**Background**

Many older people can still walk, but tire on stairs and when rising from a chair. We need a powered knee exoskeleton for them: a left and a right unit, worn together and fed from a battery belt that already exists. It helps the wearer's own muscles and does not carry body weight.

**Goals**

- Each knee gives 18 N m at peak and 7 N m continuously, and follows the leg at up to 500°/s.
- It bends from straight to 105°, and never goes past straight.
- It can hold a 4 kg shank and foot, centred 260 mm below the knee, out level for half a minute.
- With the power off or the stop pressed, the knee swings free. No single short circuit may defeat the stop.
- The hip stays free: 95° forward, 15° back, and sideways.
- The unit knows when the heel bears weight, yet the shoe comes off without unplugging anything.

**Constraints**

- 100 pairs a year.
- The pair weighs 3.8 kg at most, without the belt.
- At the knee, a unit is at most 85 mm thick and 120 mm across.
- One size at first. The leg measures 510 mm round at 265 mm above the knee, 430 mm at 125 mm above, and 370 mm at 165 mm below. The unit hangs from the belt about 400 mm above the knee.
- The belt supplies 24 V, 240 W continuously for both units and 12 A peak to each. Its six-pole connection also carries a CAN pair and two stop lines from a two-contact switch.
- The lead to the belt wears first, and must be replaceable alone.
- Sweat, dust and light rain. No IP number is required.
- We assemble, sew and test in-house. Outside firms cast, forge, mould, laminate, machine, print, cut and bend sheet and tube, cut gears, heat-treat, paint and populate circuit boards.

---

**What the leg asks of the knee**

Holding the shank and foot out level takes 4 × 9.81 × 0.26 = 10.2 N m, and the unit's own moving parts bring that near 11. This lies between the continuous and the peak torque. The drive therefore assists all day and carries the limb alone only in short spells.

The torque reaches the leg as force. With the shin cuff centred 166 mm below the knee, 18 N m is about 110 N. On a thigh band 266 mm above the knee it is 68 N. Near the straight leg, two thigh bands 140 mm apart can also share it as a couple, 18 / 0.14 = 129 N each. The unit sits beside the leg, so 110 N acting 80 mm from the shank link's plane also twists that link with 8.8 N m. Twist, more than bending, shapes the links.

**Enough torque without a heavy-feeling knee**

A direct drive would be the freest. At the chosen motor's diameter it needs a stack of 12 × 18 / 2.8 = 77 mm, which leaves no room for links within 85 mm.

A 50:1 reducer allows a small motor, but the wearer feels rotor inertia times the ratio squared. The chosen rotor has about 0.084 × 0.043² = 0.00016 kg m². Even a quarter of that becomes 0.10 kg m² at 50:1, over a third of the limb's 0.27.

A 7:1 stage with the full rotor gives 0.008 kg m², about 3%. So the motor is a bought frameless outer-rotor kit, 81 × 12 mm at the stator, rated 1.2 N m with 2.8 peak. Through 7:1 at 92% it gives 7.7 and 18 N m. There is no brake, so the knee is free without power.

**A gear stage inside the motor**

Stacking gears and motor end to end would add about 10 mm and use up the whole thickness limit. Instead the planetary stage reaches into the stator's bore. One aluminium housing holds the ring gear inside its boss and the stator outside it.

The stage has module 0.5, a sun of 18 teeth, three planets of 45 and a ring of 108. At peak each sun mesh carries 2,800 / (3 × 4.5) = 207 N. Over 9.8 mm of face that is about 860 MPa of contact stress, so sun and planets are hobbed, case-hardened and ground. The ring's hollow flanks see only about 350 MPa. Its 42CrMo4 is bought tempered and the teeth are cut last, so it stays round.

One sealed four-point bearing, 50 × 66 × 8 mm, carries the output. The cuff force acts 93 mm to its side: 110 × 0.093 = 10.2 N m, or 176 N across its 58 mm ball circle. The bearing is rated at 5 kN.

**Never past straight**

Software alone must not guard a knee. Two lugs on the housing run in arc slots of the shank link. One meets metal at 0° and 124°. The other also meets metal at 0°, but at the bent end it meets a polyurethane buffer 4° earlier. At about 600 N/mm the buffer takes ½ × 600 × 2.55² = 1.95 J, against some 0.55 J in a runaway rotor and 1.2 J that the peak torque adds. If a swinging limb still reaches the metal with 5 J, we estimate 2.5 kN on 21 mm², or 120 MPa. At 500°/s it has ½ × 0.27 × 8.7² = 10 J, for which the lugs have yet to be worked out.

The straight end has no buffer. Squeezing one those 2.55 mm would take 1.53 kN at 36.5 mm, or 56 N m, so the leg would normally rest about 4° short of straight. This leaves the metal stop at 0° to catch the leg alone. The harder blow on lugs and gear teeth has yet to be worked out and tested, and may call for stronger ones.

**Links that are twisted**

A solid 12 mm thigh plate would weigh nearly 1 kg, and two would take half the mass limit. Both links are milled from 7075 and pocketed from the leg side, leaving a closed 1.5 mm outer skin over a truss of ribs. They are 12 mm thick at the thigh and 8 mm at the shank. Solid bars lie under each pair of cuff screws. The shank link's front wall is 4 to 7 mm near the knee, and the thigh link's rib beside the electronics bay is 5 mm. We estimate 115 to 125 MPa at worst, against the 160 MPa that smooth bars of the alloy endure. The notches at pockets and screw holes are still to be reckoned in.

**Cuffs that are stiff but light**

A plain 3.8 mm plastic shell would flap. The shells are crescents, 3.8 mm at the lips and 10.5 mm midway, with two 1.2 mm skins and hoop webs every 15 mm. Midway that is about eleven times as stiff as the plain wall, with less plastic. Such hollows suit powder-printed PA12, and both ends of each channel open under the pad to let powder out. Foam pads line the shells, and webbing straps close on hook tape.

**A belt that carries only weight**

The belt holds the unit up and takes no drive torque. A fitting turns on a pin 403 mm above the knee, and a peg ends its swing at 20° back and 110° forward. A loop above it swings sideways when the leg is spread.

**No wire across the knee**

The motor housing is fixed to the thigh and the output to the shank, so all the drive's cables stay on the thigh side. The lead runs in a covered channel behind the link. It leaves through a flared rubber grommet on which it bends at 15 mm radius, and a screwed bar takes its pull. Power cores end in an inline plug and data cores in a board plug.

A sensor under the heel reports by radio from a module clipped to the shoe. The thigh controller sits in a metal bay, which would smother an aerial. A thin coaxial lead therefore takes the signal to a film aerial under the thigh shell's outer skin.

The two stop lines act separately. One enables the gate driver, and the other closes the supply switch of the bridge. Opening either stops the drive without firmware.

**How 200 units a year are made**

Round metal parts are turned and milled from bar or tube, most plastic parts are printed, and flat rubber, felt and cover sheet are laser cut. Only the lead's grommet needs a mould, because of its flare; laminated shells would add theirs. Motor, bearings, encoders, plugs and fasteners are bought.

**Assembly and repair**

The ring gear, then the carrier with its output bearing, enter the housing from the leg side, and a retainer closes it. The driver's wires are laid through the housing, and stator, gear lid, rotor, shield and driver board follow from outside. The cover carries no wires and goes straight on. Then come the thigh link with its controller and lead, the shank link with the knee half bent, the belt fitting and the cuffs. To remove the thigh shell, the lower pad and the aerial must first be peeled out.

**Check against the brief**

- Torque: 7.7 N m continuous, met by rating. The peak isn't shown: 2.8 × 7 × 0.92 = 18.0 N m leaves nothing spare on an estimated efficiency. If that measures lower, the motor must be longer. Heating under the closed cover is to be tested.
- Speed: 760 rpm / 7 is 650°/s, met unloaded; under load to be tested.
- Range: moves freely from 0° to 120°, met. The metal stop keeps it from passing straight, but its strength without a buffer is to be tested.
- Holding the limb level: the torque suffices; half a minute is to be tested for heat.
- Free knee and stop: either line cuts the drive, but a short between phase wires or in the bridge would let the turning motor brake the knee. This must be worked out before release, and may call for a switch in the phase wires, which the model lacks; drag and every short-circuit case are to be tested.
- Hip: met, 110° forward and 20° back, with a sideways hinge.
- Heel sensing: no wire joins shoe and unit, met. We estimate 21 dB of radio margin, to be measured on a wearer.
- Mass: missed. We estimate 4.35 kg, with most of the excess in the links and stiff cuffs. These must lose at least 4.35 − 3.8 = 0.55 kg a pair, to be confirmed on the scales; laminated ones are to be worked out, at a higher price, with metal kept at the knee for the stops and the bearing, and without carbon in the thigh shell, where it would screen the aerial.
- Size at the knee: met, 75 mm thick and 108 mm across.
- Fit: met on the given leg; a thigh band may yield 6 to 8 mm at peak, to be tested.
- Supply: we estimate 5 A continuous and 12 A peak a unit, right at the belt's limits. The driver must cap its input current there, and the torque left at speed is to be calculated; to be tested.
- Lead: met, it changes alone, once the thigh shell and the channel's cover are off.
- Sweat and rain: seals throughout and lacquered boards, to be tested.
- Volume: met with these processes.

The buffer's stiffness is also an estimate, to be measured on a sample. The radio module's pads must be confirmed before ordering.

The model that follows still has the heavy links and shells. Lighter ones have yet to be drawn, and the blows at both ends of the range and the braking by a short circuit have yet to be worked out and tested. We will not release the units for manufacture until all of this is done.

design.py (build123d, millimetres) builds the pieces and their assembly, and ends with product, the parts list, where each made piece names the folder of its shop programs. Its other words: bodies: what moves as one, the first standing still; joins: how the copies of a body hold; joints: a tree, each at 0 in the pose drawn; stops: copies that meet at the end of a range; couples: gears, screws, belts and cables; cables: drawn only; order: each copy with the way it comes from, and how far; show: about six seconds of the product at work; stands: false if it is held, hung or bolted down; mounted: what a wall, door or bench holds; bends: pressed aside as the other moves; yearly: how many are made in a year; spec: the ratings, loads, sizes and flows of such a product; drives: what moves each axis; tools: tool points with their payload. Part 1 of 4:

FILE: design.py
"""Powered knee exoskeleton: a left and a right unit, strapped to two dummy legs."""

import math
from functools import cache

from build123d import *


# A unit's frame: the knee axis is z, pointing away from the leg; z = 0 is the thigh link's outer face; x runs to the hip.
# Handed pieces are drawn for the left leg, where y points forward.

# ---- Axes
KNEE_RANGE = 120
SWIVEL_X, SWIVEL_BACK, SWIVEL_FORWARD = 403, 20, 110

# ---- Links
THIGH_T, THIGH_R, THIGH_STEP = 12, 54, 3  # thickness
SHANK_T, SHANK_R, SHANK_STEP, SHANK_L = 8, 52, 2, 315  # thickness
LINK_GAP, FELT_T, FELT_R = 1.7, 2, (49.5, 53.5)  # a felt ring closes the gap round the stop and the joint encoder
SHANK_Z = -THIGH_T - LINK_GAP
SHANK_BACK = SHANK_Z - SHANK_T
FLOOR, WALL, CORNER, FINE_CORNER = 1.5, 2, 3.2, 1.6  # of the pockets behind the links
EDGE = 0.4  # broken edges
LEAD_IN = 0.5
THIGH_FRONT = ((3, THIGH_R), (337, 37))
THIGH_REAR = ((45, -30), (365, -19.5))
NOTCH, HIP_END = (347.5, 27, 6.5), ((371, 42, 14), (387, 40, 14), (428, 9, 10), (431, -7, 7), (406, -41, 7))  # corners and their radii
THIGH_CREASE = (95, 332)  # where the step runs along the link's axis
SHANK_FRONT = ((-5, SHANK_R), (-255, 25))
SHANK_REAR = ((-33, -39), (-256, -22))
SHANK_CREASE = ((-53, -9), (-266, -5))
THIGH_SCREWS = ((145, 19), (145, 37), (280, 19), (280, 35))
SHANK_SCREWS = ((-110, 5), (-110, 26), (-199, 4), (-199, 21))
CROSS_BAR = 10  # solid under each pair of screws
ROOT_WALL, ROOT_LAND = 4, 7  # the shank link's front wall between the knee and the first pair of screws, and where it meets their bar

# ---- Belt swivel and belt loop, insides
SWIVEL_D, SWIVEL_SEAT, SWIVEL_BOSS, SWIVEL_PLAY = 8, 6, 16, 0.7
FITTING_W, FITTING_T, FITTING_UP, FITTING_DOWN, FITTING_BAR, FITTING_SLOT = 40, 6, 46, 52, 6, 5
LOOP_X, KNUCKLE_D, LOOP_PLAY = 27, 8, 0.4  # the loop is a bail whose pin lies loose in the knuckle, and swings sideways when the leg is spread
LOOP_PIN_D, LOOP_HOLE_D, LOOP_THREAD = 4, 4.2, 5.5  # the pin slides through the plastic and strains nothing; a screw and a washer on each end keep it in
FITTING_Z = -THIGH_T - SWIVEL_PLAY - FITTING_T
KNUCKLE_Z = FITTING_T - KNUCKLE_D / 2  # flush on the link's side
PIN_FLANGE_AF, PIN_FLANGE_T = 14, 2
PEG_D, PEG_L, PEG_SEAT, PEG_R, PEG_ANGLE = 4, 12, 6, 13, 180 + (SWIVEL_FORWARD - SWIVEL_BACK) / 2  # ends the swivel's turn
HIP_STRAP_W, LEFT_DROP, RIGHT_DROP, HIP_LAP, HIP_HOOK_L = 30, 190, 166, 36, 45  # the loose end goes round the belt and closes on the strap by its hook tape

# ---- Actuator, outside
COVER_R, COVER_BARREL, COVER_TOP, COVER_TOP_R = 52.5, 33, 50, 33
CAP_R, CAP_Z, CAP_TOP = 27.5, 47.2, 53

# ---- Actuator, inside: all
MODULE, PRESSURE, SHIFT, BACKLASH = 0.5, 20, 0.3, 0.04
SUN_TEETH, PLANET_TEETH, RING_TEETH = 18, 45, 108
RATIO = 1 + RING_TEETH / SUN_TEETH
ORBIT = MODULE * (SUN_TEETH + PLANET_TEETH) / 2
SUN_TIP, PLANET_TIP = MODULE * (SUN_TEETH / 2 + 1 + SHIFT), MODULE * (PLANET_TEETH / 2 + 1 - SHIFT)
RING_TIP, RING_ROOT = 26.45, 27.5
PLANET_W, PLANET_PLAY, SHIM_T = 9.8, 0.2, 0.5
GEAR_Z = 2.5
GEAR_TOP = GEAR_Z + PLANET_W + PLANET_PLAY + 2 * SHIM_T
BEARING_D, BEARING_OD, BEARING_B, BEARING_Z = 50, 66, 8, -9.5
BEARING_TOP = BEARING_Z + BEARING_B
ROTOR_BEARING_D, ROTOR_BEARING_OD, ROTOR_BEARING_B = 8, 16, 5
WAVE_FREE, WAVE_HIGH = 1.5, 0.9  # the wave washer, free and fitted; it is drawn free, in the middle of its gap
NEEDLE_D, NEEDLE_OD, NEEDLE_L = 6, 10, 8
CARRIER_SEAT_D, JOURNAL_D, PLANET_BORE_D = BEARING_D + 0.015, ROTOR_BEARING_D + 0.005, NEEDLE_OD - 0.012  # m5, k5 and N6
CLAMP_GAP = 0.2  # housing and carrier end so far short of the output bearing, whose width is 0 / -0.12, so that retainer and hub always bear on the rings
PLANET_PIN_L, PLANET_PIN_Z = 20, -3
RING_R, RING_FLANGE_R, RING_FLANGE_TOP, RING_RELIEF_R = 29.5, 32.85, 1, 28
RING_PIN_D, RING_PIN_L, RING_PIN_R, RING_PIN_Z = 2.5, 6, 31.6, -1.2
SPIGOT_R, SLIP, TIGHT = 40, 0.015, 0.02  # SLIP comes off the radius of a locating spigot, TIGHT off a hole that a bought pin is pressed into
FLANGE_R, FLANGE_T, FLANGE_PLAY = 50.5, 7.5, 0.08
MOUTH_R, MOUTH_RAMP = 50.9, (4.3, 5.3)  # the cover's screw holes lie in a wider mouth that passes the O-ring 0.2 clear; a ramp of 22 degrees then squeezes it
O_RING_D, O_RING_CORD, O_RING_Z, O_GROOVE_W, O_GROOVE_DEPTH = 99, 1, 6, 1.4, 0.8
TROUGH_R, TROUGH_Z = (35.5, 48.3), 2
HOUSING_SCREW_R, HOUSING_SCREW_Z = 47, -4
HOUSING_ANGLES = [22.5 + 45 * k for k in range(8)]
COVER_ANGLES, COVER_SCREW_Z = [45 + 90 * k for k in range(4)], 3
RETAINER_SCREW_R, RETAINER_ANGLES = 36.5, [30 + 60 * k for k in range(6)]
RETAINER_R, LABYRINTH_R, LABYRINTH_DEPTH = 39.7, (27, 30.2), 1.5
# Two lugs of the housing run in slots of the shank link. At the straight leg each meets its slot's flat end, 21 mm2: the knee never goes past it.
# PAD_GIVE degrees (2.55 mm) before the bent end the buffer lug meets a polyurethane buffer of 65 Shore D, about 600 N/mm, which takes 1.95 J.
# In a runaway the rotor's 0.55 J and the peak torque together squeeze it 2.4 mm. A limb that swings in with 5 J more is caught by the stop lug
# through the cuffs, which give about 500 N m a radian: 2.5 kN, 120 MPa on the lug's face and at its root. The controller stops driving short of both ends.
STOP_R, STOP_DEPTH, STOP_PLAY, LUG_W, LUG_ANGLE = 36.5, 6, 0.5, 6, 10
STOP_LUG, BUFFER_LUG, LUG_Z = 180, 0, SHANK_Z - STOP_DEPTH + STOP_PLAY
STOP_PAD_W, STOP_PAD_L, PAD_BULGE, PAD_GIVE = 9, 10, 0.6, 4
STATOR_R, STATOR_Z, STATOR_STACK, WINDING_R, WINDING_H, SLOTS = (31, 40.5), 12, 12, (33.3, 39.8), 3, 36
AIR_GAP, YOKE_R, YOKE_Z, POLES, GLUE = 0.5, (43.25, 44.5), (11.5, 30), 42, 0.03
HUB_Z, HUB_TOP, HUB_NECK_R, HUB_NOSE_R = 28, 31, 6.5, 5.2
NUT_AF, NUT_T, SUN_TOP = 13, 4, 35.5  # ISO 4035 M8 x 1: at 6 N m it clamps the hub with 4 kN, and friction carries twice the motor's peak
SPOKES, SPOKE_W, WINDOW_R = 6, 5, (12, 40)
KEY_B, KEY_L, KEY_DEPTH, KEY_Z = 2, 10, 1.2, 24.6
GEAR_LID_T, GEAR_LID_SPIGOT, GEAR_LID_GAP = 1.2, 3, 0.4
MAGNET_D, MAGNET_T, MAGNET_HEAD_AF, MAGNET_TOP, MAGNET_THREAD = 6, 2.5, 10, 39.6, 6
CARRIER_R, POST_R, POST_D, CARRIER_CAP_T, CARRIER_BOSS_R = 26.25, 20.5, 10, 3.5, 10
PLANET_ANGLES, POST_ANGLES = (0, 120, 240), (60, 180, 300)
OUTPUT_R, OUTPUT_ANGLES, DOWEL_ANGLES = 15, [30 + 60 * k for k in range(6)], (60, 300)
DOWEL_D, DOWEL_L, PILOT_R, PILOT_H, PILOT_DEPTH = 4, 12, 10, 3, 9
ENCODER_R, ENCODER_T, HEAD_X, HEAD_Y, HEAD_Z = (43, 49), 1.5, 46.5, 9, -9.5
COVER_WALL, CEILING_Z = 1.5, 46
DRIVER_R, DRIVER_T, DRIVER_Z, DRIVER_SCREW_R, DRIVER_ANGLES, BOSS_D = 34, 1.6, 43.5, 23, (60, 180, 300), 6
POWER_LEADS, PHASE_LEADS, LEAD_HOLE_D = [(14.5, y) for y in (-10, -5)], [(14.5, y) for y in (12, 8.5, 5)], 1.9  # XT30 and MR30 sockets
WIRE_SLOT_X, WIRE_SLOT_W, WIRE_WAY_W = (42.2, 48.3), 13, 11
WIRE_X, WIRE_YS, WIRE_BUSH_T, BUSH_SQUEEZE = 45.6, (-3.8, -0.8, 3), 2, 0.45  # where the two power wires and the link cable pass the two bushes
SHIELD_R, SHIELD_Z, SHIELD_SKIRT, SHIELD_SHOULDER, SHIELD_OUT = 9, (32, 33.2), (45.4, 46.5), 3.5, 50.1  # 0.9 clear of the rotor all over
SHIELD_SCREW_R, SHIELD_FOOT, SHIELD_FORK, SHIELD_CHEEK, SHIELD_ARM = 47.5, 2, 4.6, 2.2, 5
SHIELD_PEG_D, SHIELD_PEG_L, SHIELD_PEG_ANGLES = 2, 2.5, (56, -56)
DUCT_ANGLE, DUCT_ARCH, DUCT_LIP_T, DUCT_LIP_Z, DUCT_SLIT = 21, 12, 0.8, (20, 25), 3  # the leads climb past the rotor in a duct of the shield

# ---- Cable way and controller behind the thigh link
CHANNEL_Z, CHANNEL_Y = -THIGH_STEP - FLOOR, -0.4
LEAD_D, LEAD_X, LEAD_Z, LEAD_BEND = 5, 329, -8.25, 15.1  # its six cores fill a circle of 3.6
WIRE_D, PAIR_D, DATA_D, QUAD_D, LINK_D = 1.8, 1.9, 2, 2.3, 2.8  # a power wire; then cores of 0.8: a cable of two, four without a sheath, cables of four and of six
# The lead leaves through a rubber trumpet that leans toward the belt, and rolls on its flare through 60 degrees
GROMMET_X, GROMMET_Y, GROMMET_EAR, GROMMET_SQUEEZE = (-5.5, 9.5), (-7, 2), 4, 0.8  # from the throat
THROAT_AT, THROAT_D, THROAT_LEAN, TRUMPET_L, TRUMPET_H = (LEAD_X - 0.5, -14.4), 4.5, 15, 24, 5.6
# A screwed bar squeezes the sheath in a waist of the channel, and takes the pull
LEAD_CLAMP_AT, LEAD_CLAMP_SIZE, LEAD_CLAMP_PITCH, LEAD_SQUEEZE, LEAD_BITE = (292, -10.2), (9, 18, 2.8), 11.4, 0.6, 0.4
LEAD_CLAMP_Z = CHANNEL_Z - LEAD_D + LEAD_SQUEEZE
INLINE_AT = (225, -12)
BAY_X, BAY_RIB, BAY_CORNER = (155, 270), 5, 10  # the upper cuff twists the link: the rib beside the open bay is thicker, and has no corner
SCOOP_XS, SCOOP_R, SCOOP_DEPTH = (174, 251.5), 20, 5.5
SCOOP_Y, SCOOP_Z = (CHANNEL_Y, CHANNEL_Y + BAY_RIB + 1.5), SCOOP_DEPTH - THIGH_T - SCOOP_R
CONTROL_AT, CONTROL_SIZE, CONTROL_Z, CONTROL_BOSS_D = (215, 21.5), (60, 28, 1.2), -5.5, 5
CONTROL_HOLES = ((-13, -10), (-13, 10), (21, -10), (21, 10))
LID_T, LID_BUMPS = 1, (70, 165, 255)

# ---- Cuffs. Angles run round the leg from its outer side toward the front
# A shell is a crescent in section, with two skins and hoop webs between them
STAND_OFF, SHELL_LIP, SHELL_DEPTH, SHELL_BACK, SHELL_LIE = 12.5, 3.8, 10.5, -32, 30  # from the link to the shell's inside; its thickness at the lips and midway
SKIN, WEB_PITCH, HOLLOW_FROM, HOLLOW_SHORT, ESCAPE, BRIDGE_T = 1.2, 15, -12, 19, 5, 2.5  # the hollows end so many degrees short of the inner lip
SLOT_BAR, SLOT_W, SADDLE_W, BRIDGE_ANGLES = 10, 5.5, 14, (20, 108)  # past its thin wall the bridge keeps the shell's whole depth, as a bead along its inner rim
INSERT_HOLE, INSERT_L = 5.6, 8  # for M4 heat-set inserts, 6.3 over the knurl
WEB_T, PLY_GAP, PAD_T, HAIRPIN_R, HOOK_T = 1.5, 0.05, 5, 4.4, 1
#            from, to, centre y, inner radius, end angle
LOW_BAND = (92, 160, 29, 74, 140)
HIGH_BAND = (224, 308, 22, 86, 160)
SHIN_BAND = (-266, -66, -2, 64, 140)
SHIN_Y, SHIN_TILT = 17.5, 3
WINDOW_ANGLE, WAIST_ANGLE = 40, 120  # the openings on both sides of the bridge go through the wall at these angles, which leaves their rims blunt
THIGH_WINDOW = ((160, -88), (160, -60), (156, -41), (146, -22), (147, 4), (166, 31), (198, 28), (229, -3), (241, -32), (232, -56), (224, -74), (224, -88))
THIGH_WAIST = ((161, 80), (161, -13, 20), (223, 3, 30), (223, 80))
REAR_ANGLES, REAR_BRIDGE, REAR_WALL, REAR_INSET = (-150, -58), 40, 1.5, 14  # the plate under the thigh straps
SHIN_RIBS = (-176, -214)
#            middle, width
LOW_STRAP, HIGH_STRAP, CALF_STRAP, ANKLE_STRAP = (126, 54), (266, 70), (-109, 70), (-231, 54)
LOW_PAD, HIGH_PAD, SHIN_PAD = (119, 52), (275, 64), (-166, 196)
STRAP_FLAT, SEAM_ANGLE, LAP_ANGLES, HOOK_W = 2, 25, {"back": 45, "tail": 54}, 50  # each hook tape grips with 22 cm2 or more, and holds 175 N
TAB_ANGLES, TAB_L, LOOSE_L, TAIL_R = (152, 120), 50, 58, 34
# The hook tape under the tab is riveted to the shell at both ends. At peak torque the strap pulls 100 N: 34 N on each rivet of the far row.
TAPE_ANGLES, RIVET_ANGLES, RIVET_ROW = (113, 151), (120, 148), (-15, 0, 15)
RIVET_D, RIVET_HOLE_D, RIVET_CAP_D, RIVET_WELL_D, RIVET_SEAT, HOOK_BASE = 3, 3.2, 8, 8.6, 3, 0.4  # a cap crushes the hooks down to the woven base

# ---- Controller's radio. Its bay is metal, so a coaxial lead goes to an aerial under the outer skin of the lower thigh band: all
RADIO_AT, RADIO_SIZE, RADIO_CAN, RADIO_CAN_Y = (6, 4.5), (10, 16, 0.8), (9, 10.5, 1.4), -2.2  # the module's place on the controller, its own board, and its can
UFL_Y, UFL_D, UFL_H, UFL_NECK = 5.7, 2.6, 2.5, (4, 1.8, 1.4)  # Hirose U.FL, socket and plug mated
COAX_D, COAX_BEND, COAX_LANE = 1.13, 6, (194, 38.5)  # the lead passes in front of the controller's plugs
COAX_HOLE_AT, COAX_HOLE_D, COAX_FLANGE_D, COAX_FLANGE_T, COAX_GRIP_D = (164, LOW_BAND[2]), 4, 7, 1.2, 1  # the cable cover's hole passes the plug, and takes a grommet
COAX_GROOVE_W, COAX_GROOVE_DEPTH = 2, 1.8
AERIAL_X, AERIAL_ANGLE, AERIAL_SIZE = THIGH_SCREWS[0][0] - 1.5 * WEB_PITCH, 50, (8, 40, 0.2)  # midway between two webs
HATCH_SIZE, HATCH_R = (12, 44), 4
COAX_GROOVE_END = AERIAL_ANGLE - math.degrees((HATCH_SIZE[1] / 2 - SKIN) / LOW_BAND[3])  # just inside the hatch

# ---- Shoe module: x to the right, y up, z away from the shoe
CASE_W, CASE_H, CASE_TOP, CASE_WALL, CASE_R = 53, 45, 15, 1.6, 4
CASE_SCREWS = [(x, y) for x in (-22, 22) for y in (-18, 18)]
SHOE_BOARD, SHOE_BOARD_Z, SHOE_BOARD_HOLES = (48, 29, 1.2), 6.6, ((-20.5, 2), (20.5, 4))
BUTTON_AT, LAMP_AT, CELL_PLUG_AT, USB_Y = (7, -9), (-8, -11), (-14.5, -11), -6.5
RIBBON_X, RIBBON_W, RIBBON_T, RIBBON_Z, TAIL_W, TAIL_L, TAIL_T = -6, 20, 0.6, 8.8, 5, 4, 0.3  # the tail is a 4-pole flat cable end, pitch 1
RIBBON_BUSH, RIBBON_ROOF = (24, 8.4, 2), RIBBON_Z + RIBBON_T / 2  # free width, height and thickness; the lid squeezes it, and the ribbon with it, against the case
GASKET_T, GASKET_GAP = 1, 0.7
USB_OPENING, USB_BUNG_T = (13, 7), 3  # takes a USB Type-C plug's largest overmould, 12.35 x 6.5
BUTTON_HOLE, BUTTON_BODY, BUTTON_H = 5.4, 3.5, 7
CLIP_T, CLIP_WALL, CLIP_RIB_PITCH, CLIP_HOOKS = 3.5, 1.6, 5, ((-16, 16), (27, 38))  # the wide hook lies behind the case
CLIP_GRIP, CLIP_TEETH, TOOTH_H = 1.8, (4, 2, 0), 0.6  # the teeth of each free jaw stand so far inside the shoe's wall: about 12 N of grip

# ---- Dummy legs and shoes
KNEE_BALL, LEG_Z, LEG_END, LEG_EASE = 62, -98, -333, 3.4
SHOE_SIDE, SHOE_WALL, SHOE_RIM, SHOE_BED, SHOE_ANKLE, FOOT_T, CASE_AT = 39, 6, 70, 20, 56, 22, (64, 50)

PILOT_HOLE = 1.8  # for 2.2 tapping screws
CLEAR = {2: 2.4, 2.5: 2.9, 3: 3.4, 4: 4.5}
PITCH = {2: 0.4, 2.5: 0.45, 3: 0.5, 4: 0.7, 8: 1}  # M8 is fine
LOW = (Align.CENTER, Align.CENTER, Align.MIN)
HIGH = (Align.CENTER, Align.CENTER, Align.MAX)
UNDER = Rot(180, 0, 0)


# ================================================================ Drawing aids
def polar(r, angle):
    return r * math.cos(math.radians(angle)), r * math.sin(math.radians(angle))


def ring_of(r, angles):
    return [polar(r, a) for a in angles]


def along(edge, x, inset=0):
    """The point at x on a straight edge, moved by inset in y."""
    (x0, y0), (x1, y1) = edge
    return x, y0 + (y1 - y0) * (x - x0) / (x1 - x0) + inset


def outline(*corners, r=0):
    """A face through corners (x, y) or (x, y, radius)."""
    with BuildSketch() as sketch:
        Polygon(*[c[:2] for c in corners], align=None)
        for corner in corners:
            radius = corner[2] if len(corner) > 2 else r
            if radius:
                fillet(sketch.vertices().sort_by_distance(corner[:2])[0], radius)
    face = sketch.face()
    return face if face.normal_at().Z > 0 else -face


def at_z(z, *faces):
    return [Pos(0, 0, z) * face for face in faces]


def turned(profile):
    """The solid that a profile of (radius, z) or (radius, z, fillet) sweeps about z."""
    return Solid.revolve(Plane.XZ * outline(*profile), 360, Axis.Z)


def tapped(d, depth):
    """A blind tapped hole below z = 0, with room under the tap."""
    core, drilled = (d - PITCH[d]) / 2, depth + 2 * PITCH[d]
    return turned([(0, 0), (d / 2, 0), (d / 2, -depth), (core, -depth), (core, -drilled), (0, -drilled)])


def countersunk(d, depth):
    """A clearance hole below z = 0 for an ISO 10642 head."""
    head, hole = 1.12 * d, CLEAR[d] / 2
    return turned([(0, 0), (head, 0), (hole, hole - head), (hole, -depth), (0, -depth)])


def reamed(d, depth, mouth=0.3):
    """A hole below z = 0 with a lead-in."""
    return turned([(0, 0), (d / 2 + mouth, 0), (d / 2, -mouth), (d / 2, -depth), (0, -depth)])


def pin_seat(d, depth, mouth=0.3):
    """A flat-bottomed hole below z = 0 that a pin is pressed home in. The reamer stops short of the floor, beside the pin's chamfer."""
    r, drilled = (d - TIGHT) / 2, d / 2 - 0.05
    return turned([(0, 0), (r + mouth, 0), (r, -mouth), (r, 0.5 - depth), (drilled, 0.5 - depth), (drilled, -depth), (0, -depth)])


def places(points, z, turn=Location()):
    return [Pos(x, y, z) * turn for x, y in points]


def teeth_outline(teeth, shift, root, tip, thinner):
    """Involute teeth, the first one on +x."""
    alpha = math.radians(PRESSURE)
    pitch, base = MODULE * teeth / 2, MODULE * teeth / 2 * math.cos(alpha)
    involute = lambda a: math.tan(a) - a
    half = (MODULE * (math.pi / 2 + 2 * shift * math.tan(alpha)) - thinner) / (2 * pitch) + involute(alpha)
    start = max(root, base)
    flank = [(r, math.degrees(half - involute(math.acos(base / r)))) for r in (start + (tip - start) * f for f in (0, 0.15, 0.4, 0.7, 1))]
    edges, step, foot = [], 360 / teeth, flank[0][1]
    for middle in (k * step for k in range(teeth)):
        for way in (-1, 1):
            edges.append(Edge.make_spline([polar(r, middle + way * a) for r, a in flank]))
            if root < start:
                edges.append(Edge.make_line(polar(root, middle + way * foot), polar(start, middle + way * foot)))
        edges.append(Edge.make_three_point_arc(*(polar(tip, middle + f * flank[-1][1]) for f in (-1, 0, 1))))
        edges.append(Edge.make_three_point_arc(*(polar(root, middle + a) for a in (foot, step / 2, step - foot))))
    face = Face(Wire(edges))
    return face if face.normal_at().Z > 0 else -face


def band(start, heading, moves, t):
    """The section of a strip t thick. Its middle line is a row of straights (a length) and bends (radius, degrees to the left)."""
    spot, sides = Vector(*start), ([], [])
    beside = lambda p, h, way: p + Vector(*polar(way * t / 2, h + 90))
    ends = [Edge.make_line(beside(spot, heading, 1), beside(spot, heading, -1))]
    for move in moves:
        if isinstance(move, tuple):
            radius, turn = move
            centre = spot + Vector(*polar(math.copysign(radius, turn), heading + 90))
            stops = [(centre + (spot - centre).rotate(Axis.Z, f * turn), heading + f * turn) for f in (0, 0.5, 1)]
        else:
            stops = [(spot, heading), (spot + Vector(*polar(move, heading)), heading)]
        for side, way in zip(sides, (1, -1)):
            points = [beside(p, h, way) for p, h in stops]
            side.append(Edge.make_line(*points) if len(points) == 2 else Edge.make_three_point_arc(*points))
        spot, heading = stops[-1]
    ends.append(Edge.make_line(beside(spot, heading, 1), beside(spot, heading, -1)))
    return Face(Wire([*ends, *sides[0], *sides[1]]))


def other_hand(part):
    with BuildPart() as mirrored:
        add(part.mirror(Plane.XZ))
    return mirrored.part


# ================================================================ Thigh link
def front(x, inset=0):
    return along(THIGH_FRONT, x, -inset)


def rear(x, inset=0):
    return along(THIGH_REAR, x, inset)


def with_disc(radius, front_angle, rear_angle, corners):
    """A link's outline: the knee disc, and corners from the front edge round to the rear edge."""
    start, end = polar(radius, front_angle), polar(radius, rear_angle)
    with BuildSketch() as sketch:
        with BuildLine():
            Polyline(start, *[c[:2] for c in corners], end)
            ThreePointArc(end, (-math.copysign(radius, corners[0][0]), 0), start)
        make_face()
        for x, y, r in (*corners, (*end, 6)):
            if r:
                fillet(sketch.vertices().sort_by_distance((x, y))[0], r)
    face = sketch.face()
    return face if face.normal_at().Z > 0 else -face


@cache
def thigh_outline():
    return with_disc(THIGH_R, 87, -34, [(*THIGH_FRONT[1], 12), NOTCH, *HIP_END, (*THIGH_REAR[1], 12)])


@cache
def thigh_step():
    """The lower band behind the crease."""
    return outline((46, -30.5, 5.5), (THIGH_CREASE[0], 0, 10), (THIGH_CREASE[1], 0, 10), (385, -36, 5.5), (370, -48, 5.5), (58, -48, 5.5))


@cache
def cable_channel():
    bumps = [p for x in reversed(LID_BUMPS) for p in (rear(x + 8, WALL), rear(x + 3, 7), rear(x - 3, 7), rear(x - 8, WALL))]
    half, x0, end, land = WIRE_WAY_W / 2, WIRE_SLOT_X[0], THROAT_AT[0] + GROMMET_X[1], THROAT_AT[1] + GROMMET_Y[1]
    (a, b), (low, high) = ((middle - reach, middle + reach) for middle, reach in zip(LEAD_CLAMP_AT, (CROSS_BAR / 2, CORNER)))
    return outline((x0, half), (60, half), (72, CHANNEL_Y), (a, CHANNEL_Y), (a, high, 1), (b, high, 1), (b, CHANNEL_Y), (end, CHANNEL_Y), (end, land), (LEAD_X - 14, land), rear(LEAD_X - 20, WALL),
                   rear(b, WALL), (b, low, 1), (a, low, 1), rear(a, WALL), *bumps, rear(56, WALL), (56, -half), (x0, -half), r=CORNER)


def lead_clamp_seat():
    a, b = (LEAD_CLAMP_AT[0] + way * (CROSS_BAR / 2 + 2 * CORNER + 1) for way in (-1, 1))
    return outline((a, CHANNEL_Y), (b, CHANNEL_Y), rear(b, WALL), rear(a, WALL), r=CORNER)


def lead_clamp_holes(x=0, y=0):
    return [(x, y - LEAD_CLAMP_PITCH / 2), (x, y + LEAD_CLAMP_PITCH / 2)]


@cache
def thigh_pockets():
    """Behind the front band: a truss at the knee, and one more from the upper cuff to the notch."""
    y, bar = CHANNEL_Y + WALL, CROSS_BAR / 2
    low, high = THIGH_SCREWS[0][0] - bar, THIGH_SCREWS[2][0] + bar
    return [outline((58, 9), (88, 9), front(52, WALL), front(33, WALL), (50, 27), r=CORNER),
            outline((95, y + 2), front(low - 4, WALL), front(55, WALL), r=CORNER),
            outline((96.5, y), (low, y), front(low, WALL + 1), r=CORNER),
            outline((high, y), (NOTCH[0] - WALL / 2, y), (NOTCH[0] - WALL / 2, NOTCH[1] - WALL), front(THIGH_FRONT[1][0] - 2, WALL), front(high, WALL), r=CORNER)]


@cache
def control_bay():
    (x0, x1), y = BAY_X, CHANNEL_Y + BAY_RIB
    return outline((x0, y), (x1, y), (x1, 29), front(x1 - 10, WALL), front(x0 + 12, WALL), (x0, 31), r=BAY_CORNER)


@cache
def hip_pocket():
    x = NOTCH[0] + WALL / 2
    with BuildSketch() as pocket:
        add(outline((x, -8), (x, NOTCH[1] - WALL), (371.5, 39.8, 12), (386.3, 38, 12), (426.2, 8, 8), (428.9, -6.5, 5), (405.4, -38.4, 5), (364, -17, 12), r=CORNER))
        with Locations((SWIVEL_X, 0)):
            SlotCenterPoint(polar(0.4 * PEG_R, PEG_ANGLE), (0, 0), SWIVEL_BOSS, mode=Mode.SUBTRACT)
    return pocket.face()


def control_holes():
    return [(CONTROL_AT[0] + x, CONTROL_AT[1] + y) for x, y in CONTROL_HOLES]


@cache
def thigh_groove():
    """The heads of the housing's screws lie in it."""
    with BuildSketch() as groove:
        SlotArc(Edge.make_circle(HOUSING_SCREW_R, start_angle=HOUSING_ANGLES[0], end_angle=HOUSING_ANGLES[-1]), 2 * CORNER)
    return groove.face()


def head_holes():
    return [(HEAD_X, -HEAD_Y), (HEAD_X, HEAD_Y)]


def head_pocket():
    return outline((HEAD_X - 4.6, -12), (HEAD_X + 4.6, -12), (HEAD_X + 4.6, 12), (HEAD_X - 4.6, 12), r=FINE_CORNER)


def wire_slot(reach=WIRE_SLOT_X[1], corner=2.7, inset=0):
    x0, x1, half = WIRE_SLOT_X[0] + inset, reach - inset, WIRE_SLOT_W / 2 - inset
    return outline((x0, -half), (x1, -half), (x1, half), (x0, half), r=corner - inset)


def thigh_wire_slot():
    return wire_slot(FLANGE_R, CORNER)


def grommet_outline(longer=0, corner=LEAD_IN):
    """About the throat. Two ears hold it in the link's wall."""
    (x0, x1), (y0, y1) = GROMMET_X, GROMMET_Y
    with BuildSketch() as block:
        with Locations(((x0 + x1) / 2, (y0 + y1) / 2)):
            RectangleRounded(x1 - x0, y1 - y0 + 2 * longer, corner)
            SlotCenterToCenter(x1 - x0, GROMMET_EAR)
    return block.face()


def grommet_pocket():
    return Pos(*THROAT_AT) * grommet_outline(CORNER + FINE_CORNER, FINE_CORNER)


LID_SCREWS = [*(rear(x, 3.6) for x in (*LID_BUMPS, LEAD_X - 11.5, LEAD_X + 14.5)), front(BAY_X[0] + 3, 5), front(BAY_X[1] - 1.5, 3.6)]
LID_THREAD, CONTROL_THREAD, HEAD_THREAD, LEAD_CLAMP_THREAD = 5, 3.6, 5.7, 3.9
PEG_AT = (SWIVEL_X + polar(PEG_R, PEG_ANGLE)[0], polar(PEG_R, PEG_ANGLE)[1])


@cache
def make_thigh_link_left():
    with BuildPart() as link:
        extrude(thigh_outline(), -THIGH_T)
        extrude(thigh_step(), -THIGH_STEP, mode=Mode.SUBTRACT)
        add(reamed(2 * SPIGOT_R, THIGH_T, LEAD_IN), mode=Mode.SUBTRACT)  # H7 for the housing
        # Pockets, cable way and controller bosses
        extrude(at_z(-FLOOR, *thigh_pockets(), control_bay(), hip_pocket()), THIGH_T, dir=(0, 0, -1), mode=Mode.SUBTRACT)
        extrude(at_z(CHANNEL_Z, cable_channel(), grommet_pocket()), THIGH_T, dir=(0, 0, -1), mode=Mode.SUBTRACT)
        extrude(at_z(LEAD_CLAMP_Z, lead_clamp_seat()), -THIGH_T, mode=Mode.SUBTRACT)
        with Locations(*places([(x, SCOOP_Y[0]) for x in SCOOP_XS], SCOOP_Z, Rot(-90, 0, 0))):
            Cylinder(SCOOP_R, SCOOP_Y[1] - SCOOP_Y[0], align=LOW, mode=Mode.SUBTRACT)
        extrude(at_z(HOUSING_SCREW_Z, thigh_groove()), THIGH_T, dir=(0, 0, -1), mode=Mode.SUBTRACT)
        extrude(at_z(HEAD_Z, head_pocket()), -THIGH_T, mode=Mode.SUBTRACT)
        extrude(thigh_wire_slot(), -THIGH_T, mode=Mode.SUBTRACT)
        with Locations(*places(control_holes(), CONTROL_Z)):
            Cylinder(CONTROL_BOSS_D / 2, -CONTROL_Z - FLOOR, align=LOW)
        with Locations(*places(control_holes(), CONTROL_Z, UNDER)):
            add(tapped(2, CONTROL_THREAD), mode=Mode.SUBTRACT)
        with Locations(*places(LID_SCREWS, -THIGH_T, UNDER)):
            add(tapped(2.5, LID_THREAD), mode=Mode.SUBTRACT)
        with Locations(*places(lead_clamp_holes(*LEAD_CLAMP_AT), LEAD_CLAMP_Z, UNDER)):
            add(tapped(2, LEAD_CLAMP_THREAD), mode=Mode.SUBTRACT)
        with Locations(*places(head_holes(), HEAD_Z, UNDER)):
            add(tapped(2, HEAD_THREAD), mode=Mode.SUBTRACT)
        with Locations(*ring_of(HOUSING_SCREW_R, HOUSING_ANGLES)):
            Hole(CLEAR[3] / 2)
        with Locations(*THIGH_SCREWS, (SWIVEL_X, 0)):
            Hole(CLEAR[4] / 2)
        # Seats of the belt swivel's pin and peg
        with Locations(Pos(SWIVEL_X, 0, -THIGH_T) * UNDER):
            add(reamed(SWIVEL_D, SWIVEL_SEAT), mode=Mode.SUBTRACT)
        with Locations(Pos(*PEG_AT, -THIGH_T) * UNDER):
            add(pin_seat(PEG_D, PEG_SEAT), mode=Mode.SUBTRACT)
    return link.part


def make_thigh_link_right():
    return other_hand(make_thigh_link_left())


def make_knee_felt():
    """Stuck on the thigh link, it wipes on the shank link.."""
    with BuildPart() as felt:
        extrude(annulus(*FELT_R), FELT_T)
    return felt.part


# ================================================================ Belt fitting
SWIVEL_PIN_L, SWIVEL_THREAD = -THIGH_T + SWIVEL_SEAT - FITTING_Z, 9.5
SWIVEL_END, PIN_FLANGE_R = -SWIVEL_PIN_L - PIN_FLANGE_T, PIN_FLANGE_AF / 2 + 1.3
SWIVEL_SHANK = [(SWIVEL_D / 2 - SLIP - LEAD_IN, 0), (SWIVEL_D / 2 - SLIP, -LEAD_IN), (SWIVEL_D / 2 - SLIP, -SWIVEL_PIN_L), (PIN_FLANGE_R, -SWIVEL_PIN_L)]
SWIVEL_CROWN = [(PIN_FLANGE_R, SWIVEL_END + 0.8), (PIN_FLANGE_AF / 2 - 0.2, SWIVEL_END)]


def make_swivel_pin():
    """A spanner holds its flange against the screw."""
    with BuildPart() as pin:
        add(turned([(0, 0), *SWIVEL_SHANK, *SWIVEL_CROWN, (0, SWIVEL_END)]))
        add(hex_socket(PIN_FLANGE_AF, -SWIVEL_END), mode=Mode.INTERSECT)
        add(tapped(4, SWIVEL_THREAD), mode=Mode.SUBTRACT)
    return pin.part


LOOP_SPAN, LOOP_OPENING = FITTING_UP - FITTING_BAR / 2 - LOOP_X, HIP_STRAP_W + 2  # for 30 mm webbing
KNUCKLE_W = LOOP_OPENING - 2 * LOOP_PLAY


def make_belt_fitting():
    """x points to the belt."""
    shoulder, half = LOOP_X - KNUCKLE_D / 2 - LOOP_PLAY, FITTING_W / 2
    with BuildPart() as fitting:
        extrude(outline((shoulder, -half, 1), (shoulder, half, 1), (-FITTING_DOWN, half), (-FITTING_DOWN, -half), r=4), FITTING_T)
        with BuildSketch(Plane.XZ):  # the knuckle for the loop
            with Locations((LOOP_X, 0)):
                Rectangle(KNUCKLE_D, FITTING_T, align=(Align.MAX, Align.MIN))
            with Locations((LOOP_X, KNUCKLE_Z)):
                Circle(KNUCKLE_D / 2)
                Circle(LOOP_PIN_D / 2 + LOOP_PLAY, mode=Mode.SUBTRACT)
        extrude(amount=KNUCKLE_W / 2, both=True)
        with BuildSketch():
            with Locations((FITTING_BAR + FITTING_SLOT / 2 - FITTING_DOWN, 0)):
                RectangleRounded(FITTING_SLOT, LOOP_OPENING, 0.8)
            with Locations((-28, 0)):
                RectangleRounded(20, FITTING_W - 12, 4)
            swing = (SWIVEL_FORWARD + SWIVEL_BACK) / 2 - 0.5
            SlotArc(Edge.make_circle(PEG_R, start_angle=180 - swing, end_angle=180 + swing), PEG_D + 0.4)
        extrude(amount=FITTING_T, mode=Mode.SUBTRACT)
        with Locations((0, 0, FITTING_T)):
            add(reamed(SWIVEL_D + 0.25, FITTING_T, LEAD_IN), mode=Mode.SUBTRACT)
    return fitting.part


def make_belt_loop():
    """Its pin lies along y, and the strap's round bar on +x."""
    with BuildPart() as loop:
        with BuildSketch(Plane.XZ):
            with Locations((LOOP_SPAN / 2, 0)):
                SlotCenterToCenter(LOOP_SPAN, FITTING_BAR)
            Circle(KNUCKLE_D / 2)
            Circle(LOOP_HOLE_D / 2, mode=Mode.SUBTRACT)
        extrude(amount=FITTING_W / 2, both=True)
        with BuildSketch(Plane.XZ):
            Rectangle(2 * (LOOP_SPAN + FITTING_BAR), 2 * FITTING_BAR)
            with Locations((LOOP_SPAN, 0)):
                Circle(FITTING_BAR / 2 - 0.05, mode=Mode.SUBTRACT)
        extrude(amount=LOOP_OPENING / 2, both=True, mode=Mode.SUBTRACT)
    return loop.part


def loop_pin_ends():
    return [Pos(0, 0, FITTING_W / 2), Pos(0, 0, -FITTING_W / 2) * UNDER]


def make_loop_pin():
    """Its two screws tighten on its own ends, and leave the hinge free.."""
    with BuildPart() as pin:
        Cylinder(LOOP_PIN_D / 2, FITTING_W)
        with Locations(*loop_pin_ends()):
            add(tapped(2.5, LOOP_THREAD), mode=Mode.SUBTRACT)
    return pin.part


BAR_WRAP, PLY, FOLD_R = FITTING_BAR / 2 + WEB_T / 2, WEB_T + PLY_GAP, 1.5 * WEB_T
OVER_HEAD = 3.2 - FITTING_Z - KNUCKLE_Z  # from the bar to the left strap, which hangs outside the thigh link
UNDER_PIN = PIN_FLANGE_T + 0.5 + PLY  # the right strap hangs behind the pin
CORNER_WRAP, HIP_SLANT = FOLD_R + PLY, 2 * (math.sqrt(3) * BAR_WRAP - PLY)
HIP_STRAPS = {  # start and moves, from the loose end up and round the bar; the lap has a box stitch 30 x 25
    "left": ((-LEFT_DROP, OVER_HEAD), [LEFT_DROP + BAR_WRAP - CORNER_WRAP, (CORNER_WRAP, -90), OVER_HEAD - CORNER_WRAP, (BAR_WRAP, -210), HIP_SLANT, (BAR_WRAP, 30),
                                       OVER_HEAD - CORNER_WRAP - BAR_WRAP - HIP_SLANT * math.sqrt(3) / 2, (FOLD_R, 90), HIP_LAP]),
    "right": ((-RIGHT_DROP, -BAR_WRAP - UNDER_PIN), [RIGHT_DROP, (BAR_WRAP, 90), UNDER_PIN, (BAR_WRAP, 180), BAR_WRAP + UNDER_PIN - PLY - FOLD_R, (FOLD_R, -90), HIP_LAP])}


def make_hip_strap(hand):
    start, moves = HIP_STRAPS[hand]
    with BuildPart() as strap:
        extrude(band(start, 0, moves, WEB_T), HIP_STRAP_W / 2, both=True)
    return strap.part


def make_hip_strap_left():
    return make_hip_strap("left")


def make_hip_strap_right():
    return make_hip_strap("right")


# ================================================================ Shank link
@cache
def shank_outline():
    return with_disc(SHANK_R, 96, -130, [(*SHANK_FRONT[1], 150), (-SHANK_L, 4.2, 3.8), (-SHANK_L, -4.2, 3.8), (-273, -7.5, 8), (*SHANK_REAR[1], 8)])


@cache
def shank_step():
    (x0, y0), (x1, y1) = SHANK_CREASE
    return outline((x0, y0, 5.5), (x1, y1, 10), (-292, -14, 5.5), (-262, -36, 5.5), (-26, -56, 5.5), (-36, -38.5, 5.5), (-47, -25, 5.5))


@cache
def shank_pockets():
    """A truss behind the front band."""
    up = lambda x, wall=WALL: along(SHANK_FRONT, x, -wall)
    down = lambda x: along(SHANK_CREASE, x, 1.6)
    a, b, bar = SHANK_SCREWS[0][0], SHANK_SCREWS[2][0], CROSS_BAR / 2
    cells = [(up(-30, ROOT_WALL), (-52, 20), down(-56), up(a + bar + 4, ROOT_WALL)), (down(-61), down(a + bar), up(a + bar, ROOT_LAND)),
             (up(a - bar), down(a - bar), down(-153)), (up(a - bar - 3), along(SHANK_CREASE, -155, 3), up(b + bar + 3)), (down(-157), down(b + bar), up(b + bar)),
             (up(b - bar), down(b - bar), down(-262), (-296, -1), (-296, 7), up(-246))]
    return [outline(*cell, r=CORNER) for cell in cells]


@cache
def shank_rear_pocket():
    return outline(along(SHANK_CREASE, -56, -0.4), along(SHANK_CREASE, -266, -0.4), along(SHANK_REAR, -254, WALL), along(SHANK_REAR, -42, WALL), r=CORNER)


STOP_SWEEP = (-KNEE_RANGE - PAD_GIVE - LUG_ANGLE, LUG_ANGLE)  # how far a lug's ends go in the shank link, from its middle at the straight leg
PAD_FACE = BUFFER_LUG + STOP_SWEEP[0] + PAD_GIVE  # only at the bent end: the leg straightens freely
PAD_HALF = math.degrees(STOP_PAD_L / 2 / STOP_R)
PAD_ANGLE = PAD_FACE - PAD_HALF


def sector(radii, a0, a1, r):
    with BuildSketch() as sketch:
        add(band(polar(sum(radii) / 2, a0), a0 + 90, [(sum(radii) / 2, a1 - a0)], radii[1] - radii[0]))
        if r:
            fillet(sketch.vertices(), r)
    face = sketch.face()
    return face if face.normal_at().Z > 0 else -face


@cache
def shank_disc_pockets():
    """Inside and outside the buffer's slot."""
    clear, first, last = LUG_W / 2 + STOP_PLAY + WALL, PAD_FACE + 2, BUFFER_LUG + STOP_SWEEP[1] - 6
    return [sector(radii, first, last, CORNER) for radii in ((22, STOP_R - clear), (STOP_R + clear, SHANK_R - WALL))]


def on_stop_circle(middle, first, last, width, corner):
    return sector((STOP_R - width / 2, STOP_R + width / 2), middle + first, middle + last, corner)


def stop_slots():
    return [on_stop_circle(lug, *STOP_SWEEP, LUG_W + 2 * STOP_PLAY, FINE_CORNER) for lug in (STOP_LUG, BUFFER_LUG)]


def stop_pad_seat():
    """It is wider than the slot, and so shuts the buffer in, with room to bulge."""
    half = PAD_HALF + math.degrees(GLUE / STOP_R)
    return on_stop_circle(PAD_ANGLE, -half, half, STOP_PAD_W + 2 * PAD_BULGE, FINE_CORNER)


def stop_lugs():
    return [on_stop_circle(lug, -LUG_ANGLE, LUG_ANGLE, LUG_W, FINE_CORNER - STOP_PLAY) for lug in (STOP_LUG, BUFFER_LUG)]


def disc(radius):
    return Face(Wire.make_circle(radius))


def annulus(inner, outer):
    return Face(Wire.make_circle(outer), [Wire.make_circle(inner)])


@cache
def make_shank_link_left():
    hub = BEARING_Z - SHANK_Z
    with BuildPart() as link:
        extrude(at_z(SHANK_Z, shank_outline()), -SHANK_T)
        extrude(at_z(SHANK_Z, shank_step()), -SHANK_STEP, mode=Mode.SUBTRACT)
        # Hub, grooves and pockets
        with Locations((0, 0, SHANK_Z)):
            Cylinder(LABYRINTH_R[0], hub, align=LOW)  # clamps the bearing's inner ring
        extrude(at_z(SHANK_Z, annulus(*LABYRINTH_R)), -LABYRINTH_DEPTH, mode=Mode.SUBTRACT)
        extrude(at_z(SHANK_Z, annulus(*ENCODER_R)), -ENCODER_T, mode=Mode.SUBTRACT)
        extrude(at_z(SHANK_Z, *stop_slots()), STOP_DEPTH, dir=(0, 0, -1), mode=Mode.SUBTRACT)
        extrude(at_z(SHANK_Z, stop_pad_seat()), STOP_DEPTH, dir=(0, 0, -1), mode=Mode.SUBTRACT)
        extrude(at_z(SHANK_Z - FLOOR, *shank_pockets()), -SHANK_T, mode=Mode.SUBTRACT)
        extrude(at_z(SHANK_Z - SHANK_STEP - FLOOR, shank_rear_pocket()), -SHANK_T, mode=Mode.SUBTRACT)
        extrude(at_z(SHANK_Z - ENCODER_T - FLOOR, *shank_disc_pockets()), -SHANK_T, mode=Mode.SUBTRACT)
        with Locations((0, 0, BEARING_Z)):
            add(reamed(2 * PILOT_R, PILOT_DEPTH, LEAD_IN), mode=Mode.SUBTRACT)
        with Locations(*places(ring_of(OUTPUT_R, DOWEL_ANGLES), BEARING_Z)):
            add(reamed(DOWEL_D + 0.02, hub + SHANK_T), mode=Mode.SUBTRACT)
        with Locations(*places(ring_of(OUTPUT_R, OUTPUT_ANGLES), SHANK_BACK, UNDER)):
            add(countersunk(4, hub + SHANK_T), mode=Mode.SUBTRACT)
        with Locations(*places(SHANK_SCREWS, SHANK_Z)):
            Hole(CLEAR[4] / 2)
    return link.part


def make_shank_link_right():
    return other_hand(make_shank_link_left())


def stop_pad_outline():
    return on_stop_circle(0, -PAD_HALF, PAD_HALF, STOP_PAD_W, FINE_CORNER - STOP_PLAY)


def make_stop_pad():
    with BuildPart() as pad:
        extrude(stop_pad_outline(), STOP_DEPTH, dir=(0, 0, 1))
    return pad.part


# ================================================================ Actuator
STATOR_TOP, SPIGOT_Z = STATOR_Z + STATOR_STACK, BEARING_Z + CLAMP_GAP

HOUSING_BORE = [(BEARING_OD / 2 + LEAD_IN, SPIGOT_Z), (BEARING_OD / 2, SPIGOT_Z + LEAD_IN), (BEARING_OD / 2, RING_FLANGE_TOP), (RING_R + LEAD_IN, RING_FLANGE_TOP),
                (RING_R, RING_FLANGE_TOP + LEAD_IN), (RING_R, STATOR_TOP)]
HOUSING_TOP = [(STATOR_R[0] - GLUE - EDGE, STATOR_TOP), (STATOR_R[0] - GLUE, STATOR_TOP - EDGE), (STATOR_R[0] - GLUE, STATOR_Z), (32.5, STATOR_Z), (32.5, FLANGE_T),
               (FLANGE_R - FLANGE_PLAY - LEAD_IN, FLANGE_T), (FLANGE_R - FLANGE_PLAY, FLANGE_T - LEAD_IN)]
O_GROOVE = [(FLANGE_R - FLANGE_PLAY, O_RING_Z + O_GROOVE_W / 2), (FLANGE_R - O_GROOVE_DEPTH, O_RING_Z + O_GROOVE_W / 2), (FLANGE_R - O_GROOVE_DEPTH, O_RING_Z - O_GROOVE_W / 2), (FLANGE_R - FLANGE_PLAY, O_RING_Z - O_GROOVE_W / 2)]
HOUSING_STEP = [(FLANGE_R - FLANGE_PLAY, MOUTH_RAMP[0] + EDGE), (MOUTH_R - FLANGE_PLAY, MOUTH_RAMP[0])]
HOUSING_FOOT = [(MOUTH_R - FLANGE_PLAY, 0), (SPIGOT_R - SLIP, 0), (SPIGOT_R - SLIP, SPIGOT_Z + LEAD_IN), (SPIGOT_R - SLIP - LEAD_IN, SPIGOT_Z)]
RETAINER_THREAD, COVER_THREAD, SHIELD_THREAD = 6.5, 5.2, 4.8
RING_PIN_DEPTH, RING_PIN_MOUTH = RING_PIN_Z + RING_PIN_L - RING_FLANGE_TOP, 0.11  # the bearing's seat leaves room for no more lead-in


@cache
def housing_trough():
    """Lightens the flange between the bosses of the screws."""
    land = 3.5
    with BuildSketch() as trough:
        Circle(TROUGH_R[1])
        with Locations(*ring_of(HOUSING_SCREW_R, [*HOUSING_ANGLES, DRIVER_ANGLES[1]]), *ring_of(HOUSING_SCREW_R, COVER_ANGLES)):
            Circle(land, mode=Mode.SUBTRACT)
        for start, end in ((COVER_ANGLES[0], HOUSING_ANGLES[1]), (HOUSING_ANGLES[-2], COVER_ANGLES[-1])):  # under two feet of the shield
            SlotArc(Edge.make_circle(HOUSING_SCREW_R, start_angle=start, end_angle=end), 2 * land, mode=Mode.SUBTRACT)
        fillet([v for v in trough.vertices() if abs(math.hypot(v.X, v.Y) - TROUGH_R[1]) < 0.01 and abs(v.Y) > 0.01], CORNER)
        Circle(TROUGH_R[0], mode=Mode.SUBTRACT)
    return trough.face()


def radial(r, angle, z):
    """A place whose z points outward."""
    return Rot(0, 0, angle) * Pos(r, 0, z) * Rot(0, 90, 0)


def make_housing():
    with BuildPart() as housing:
        add(turned(HOUSING_BORE + HOUSING_TOP + O_GROOVE + HOUSING_STEP + HOUSING_FOOT))
        extrude(at_z(TROUGH_Z, housing_trough()), FLANGE_T, dir=(0, 0, 1), mode=Mode.SUBTRACT)
        extrude(wire_slot(), FLANGE_T, mode=Mode.SUBTRACT)
        with Locations(*places(ring_of(HOUSING_SCREW_R, HOUSING_ANGLES), 0)):
            Cylinder(3 / 2, FLANGE_T, align=LOW, mode=Mode.SUBTRACT)
        with Locations(*places(ring_of(RETAINER_SCREW_R, RETAINER_ANGLES), SPIGOT_Z, UNDER)):
            add(tapped(2.5, RETAINER_THREAD), mode=Mode.SUBTRACT)
        with Locations(*places(ring_of(SHIELD_SCREW_R, DRIVER_ANGLES), FLANGE_T)):
            add(tapped(2, SHIELD_THREAD), mode=Mode.SUBTRACT)
        with Locations(*places(ring_of(SHIELD_SCREW_R, SHIELD_PEG_ANGLES), FLANGE_T)):
            Cylinder((SHIELD_PEG_D + 0.2) / 2, SHIELD_PEG_L + 0.5, align=HIGH, mode=Mode.SUBTRACT)
        with Locations(*[radial(MOUTH_R, a, COVER_SCREW_Z) for a in COVER_ANGLES]):
            add(tapped(2, COVER_THREAD), mode=Mode.SUBTRACT)
        with Locations(*places(ring_of(RING_PIN_R, POST_ANGLES), RING_FLANGE_TOP, UNDER)):
            add(pin_seat(RING_PIN_D, RING_PIN_DEPTH, RING_PIN_MOUTH), mode=Mode.SUBTRACT)
        extrude(at_z(SPIGOT_Z, *stop_lugs()), SPIGOT_Z - LUG_Z, dir=(0, 0, -1))
    return housing.part


RETAINER_BORE = [(LABYRINTH_R[0] + 0.3, SHANK_Z - 1), (LABYRINTH_R[0] + 0.3, BEARING_Z - 0.6), (31, BEARING_Z - 0.6), (31, BEARING_Z)]
RETAINER_RIM = [(RETAINER_R, BEARING_Z), (RETAINER_R, EDGE - THIGH_T), (RETAINER_R - EDGE, -THIGH_T), (LABYRINTH_R[1] - 1.2, -THIGH_T), (LABYRINTH_R[1] - 1.2, SHANK_Z - 1)]


def retainer_notches():
    half = LUG_ANGLE + math.degrees(STOP_PLAY / STOP_R)
    return [sector((STOP_R - LUG_W / 2 - STOP_PLAY, RETAINER_R + WALL), lug - half, lug + half, FINE_CORNER) for lug in (STOP_LUG, BUFFER_LUG)]


def make_retainer():
    """Clamps the output bearing's outer ring; its lip runs in the shank link's groove."""
    with BuildPart() as retainer:
        add(turned(RETAINER_BORE + RETAINER_RIM))
        with Locations(*places(ring_of(RETAINER_SCREW_R, RETAINER_ANGLES), -THIGH_T, UNDER)):
            add(countersunk(2.5, 5), mode=Mode.SUBTRACT)
        extrude(retainer_notches(), -LUG_Z, dir=(0, 0, -1), mode=Mode.SUBTRACT)
    return retainer.part


RING_BORE = [(RING_RELIEF_R, BEARING_TOP), (RING_RELIEF_R, GEAR_Z), (RING_TIP, GEAR_Z), (RING_TIP, GEAR_TOP)]
RING_RIM = [(RING_R - SLIP - LEAD_IN, GEAR_TOP), (RING_R - SLIP, GEAR_TOP - LEAD_IN), (RING_R - SLIP, RING_FLANGE_TOP, 0.4), (RING_FLANGE_R, RING_FLANGE_TOP), (RING_FLANGE_R, BEARING_TOP)]
RING_NOTCH = RING_PIN_D + 0.12


@cache
def ring_gaps():
    return teeth_outline(RING_TEETH, -SHIFT, RING_TIP - 0.05, RING_ROOT, -BACKLASH)


def ring_notches():
    with BuildSketch() as notches:
        with PolarLocations(RING_PIN_R + 2, len(POST_ANGLES), POST_ANGLES[0]):
            SlotCenterToCenter(4, RING_NOTCH)
    return notches.faces()


def make_ring_gear():
    """It slides into the housing wet with retaining compound, and is turned until its notches drop over the three pins. The output bearing clamps its flange."""
    with BuildPart() as ring:
        add(turned(RING_BORE + RING_RIM))
        extrude(at_z(GEAR_Z - 1, ring_gaps()), GEAR_TOP, mode=Mode.SUBTRACT)
        extrude(at_z(BEARING_TOP, *ring_notches()), RING_FLANGE_TOP - BEARING_TOP, dir=(0, 0, 1), mode=Mode.SUBTRACT)
    return ring.part


def make_planet():
    with BuildPart() as planet:
        extrude(teeth_outline(PLANET_TEETH, -SHIFT, PLANET_TIP - 2.25 * MODULE, PLANET_TIP, BACKLASH), PLANET_W)
        bore = PLANET_BORE_D / 2
        add(turned([(0, 0), (bore + EDGE, 0), (bore, EDGE), (bore, PLANET_W - EDGE), (bore + EDGE, PLANET_W), (0, PLANET_W)]), mode=Mode.SUBTRACT)
    return planet.part


SUN_FOOT, SUN_THREAD, NUT_THREAD_Z = GEAR_Z - ROTOR_BEARING_B, MAGNET_THREAD + 1, HUB_TOP - 1.2
JOURNAL_R = JOURNAL_D / 2
SUN_END = [(ROTOR_BEARING_D / 2 - LEAD_IN, SUN_TOP), (ROTOR_BEARING_D / 2, SUN_TOP - LEAD_IN), (ROTOR_BEARING_D / 2, NUT_THREAD_Z + LEAD_IN)]  # threaded for the nut


def keyseat():
    with BuildSketch(Plane(origin=(JOURNAL_R - KEY_DEPTH, 0, KEY_Z), x_dir=(0, 0, 1), z_dir=(1, 0, 0))) as seat:
        SlotOverall(KEY_L, KEY_B)  # DIN 6885 A 2 x 2 x 10
    return seat.sketch.face()


def make_sun_shaft():
    with BuildPart() as sun:
        add(turned([(0, SUN_FOOT), (JOURNAL_R - LEAD_IN, SUN_FOOT), (JOURNAL_R, SUN_FOOT + LEAD_IN), (JOURNAL_R, NUT_THREAD_Z), *SUN_END[::-1], (0, SUN_TOP)]))
        extrude(at_z(GEAR_Z, teeth_outline(SUN_TEETH, SHIFT, SUN_TIP - 2.25 * MODULE, SUN_TIP, BACKLASH)), GEAR_TOP - GEAR_Z)
        extrude(keyseat(), KEY_B, dir=(1, 0, 0), mode=Mode.SUBTRACT)
        with Locations((0, 0, SUN_TOP)):
            add(tapped(3, SUN_THREAD), mode=Mode.SUBTRACT)
    return sun.part


CARRIER_FACE = BEARING_Z + CLAMP_GAP
CARRIER_RIM = [(PILOT_R - SLIP - LEAD_IN, BEARING_Z - PILOT_H), (PILOT_R - SLIP, BEARING_Z - PILOT_H + LEAD_IN), (PILOT_R - SLIP, CARRIER_FACE), (CARRIER_SEAT_D / 2 - LEAD_IN, CARRIER_FACE),
               (CARRIER_SEAT_D / 2, CARRIER_FACE + LEAD_IN), (CARRIER_SEAT_D / 2, BEARING_TOP), (CARRIER_R, BEARING_TOP), (CARRIER_R, GEAR_Z)]
CARRIER_HOLLOW = [(0, BEARING_Z + 4), (PILOT_R - 2, BEARING_Z + 4), (PILOT_R - 2, BEARING_Z - PILOT_H)]
CARRIER_SEAT, POST_THREAD, DOWEL_DEPTH, KNOCK_OUT_D = ROTOR_BEARING_B + WAVE_HIGH, 7.5, DOWEL_L / 2 - CLAMP_GAP, 3
ANVIL_WAY_D = 11  # an anvil of 10 backs the sun shaft through the floor while the upper bearing is pressed on


def make_carrier():
    with BuildPart() as carrier:
        add(turned(CARRIER_HOLLOW + CARRIER_RIM + [(0, GEAR_Z)]))
        with Locations(*places(ring_of(POST_R, POST_ANGLES), GEAR_Z)):
            Cylinder(POST_D / 2, GEAR_TOP - GEAR_Z, align=LOW)
        with Locations(*places(ring_of(POST_R, POST_ANGLES), GEAR_TOP)):
            add(tapped(3, POST_THREAD), mode=Mode.SUBTRACT)
        with Locations((0, 0, GEAR_Z)):
            add(reamed(ROTOR_BEARING_OD, CARRIER_SEAT), mode=Mode.SUBTRACT)
            Hole(ANVIL_WAY_D / 2)
        with Locations(*places(ring_of(ORBIT, PLANET_ANGLES), GEAR_Z)):
            add(pin_seat(NEEDLE_D, GEAR_Z - PLANET_PIN_Z), mode=Mode.SUBTRACT)
            Hole(KNOCK_OUT_D / 2)
        with Locations(*places(ring_of(OUTPUT_R, OUTPUT_ANGLES), GEAR_Z)):
            Cylinder(4 / 2, GEAR_Z - BEARING_Z, align=HIGH, mode=Mode.SUBTRACT)
        with Locations(*places(ring_of(OUTPUT_R, DOWEL_ANGLES), CARRIER_FACE, UNDER)):
            add(pin_seat(DOWEL_D, DOWEL_DEPTH), mode=Mode.SUBTRACT)
    return carrier.part


CARRIER_CAP_TOP, CARRIER_LIP_R = GEAR_TOP + ROTOR_BEARING_B + 1, 6.75


@cache
def carrier_cap_outline():
    return outline(*[c for pin, post in zip(PLANET_ANGLES, POST_ANGLES) for c in ((*polar(ORBIT + 6.5, pin), 8), (*polar(POST_R + 6.5, post), 5))])


def make_carrier_cap():
    with BuildPart() as cap:
        extrude(at_z(GEAR_TOP, carrier_cap_outline()), CARRIER_CAP_T)
        with Locations((0, 0, GEAR_TOP)):
            Cylinder(CARRIER_BOSS_R, CARRIER_CAP_TOP - GEAR_TOP, align=LOW)
            Hole(CARRIER_LIP_R)
        with Locations(Pos(0, 0, GEAR_TOP) * UNDER):
            add(reamed(ROTOR_BEARING_OD, ROTOR_BEARING_B), mode=Mode.SUBTRACT)
        with Locations(*places(ring_of(ORBIT, PLANET_ANGLES), GEAR_TOP, UNDER)):
            add(reamed(NEEDLE_D + 0.02, CARRIER_CAP_T), mode=Mode.SUBTRACT)
        with Locations(*places(ring_of(POST_R, POST_ANGLES), GEAR_TOP)):
            Hole(CLEAR[3] / 2)
    return cap.part
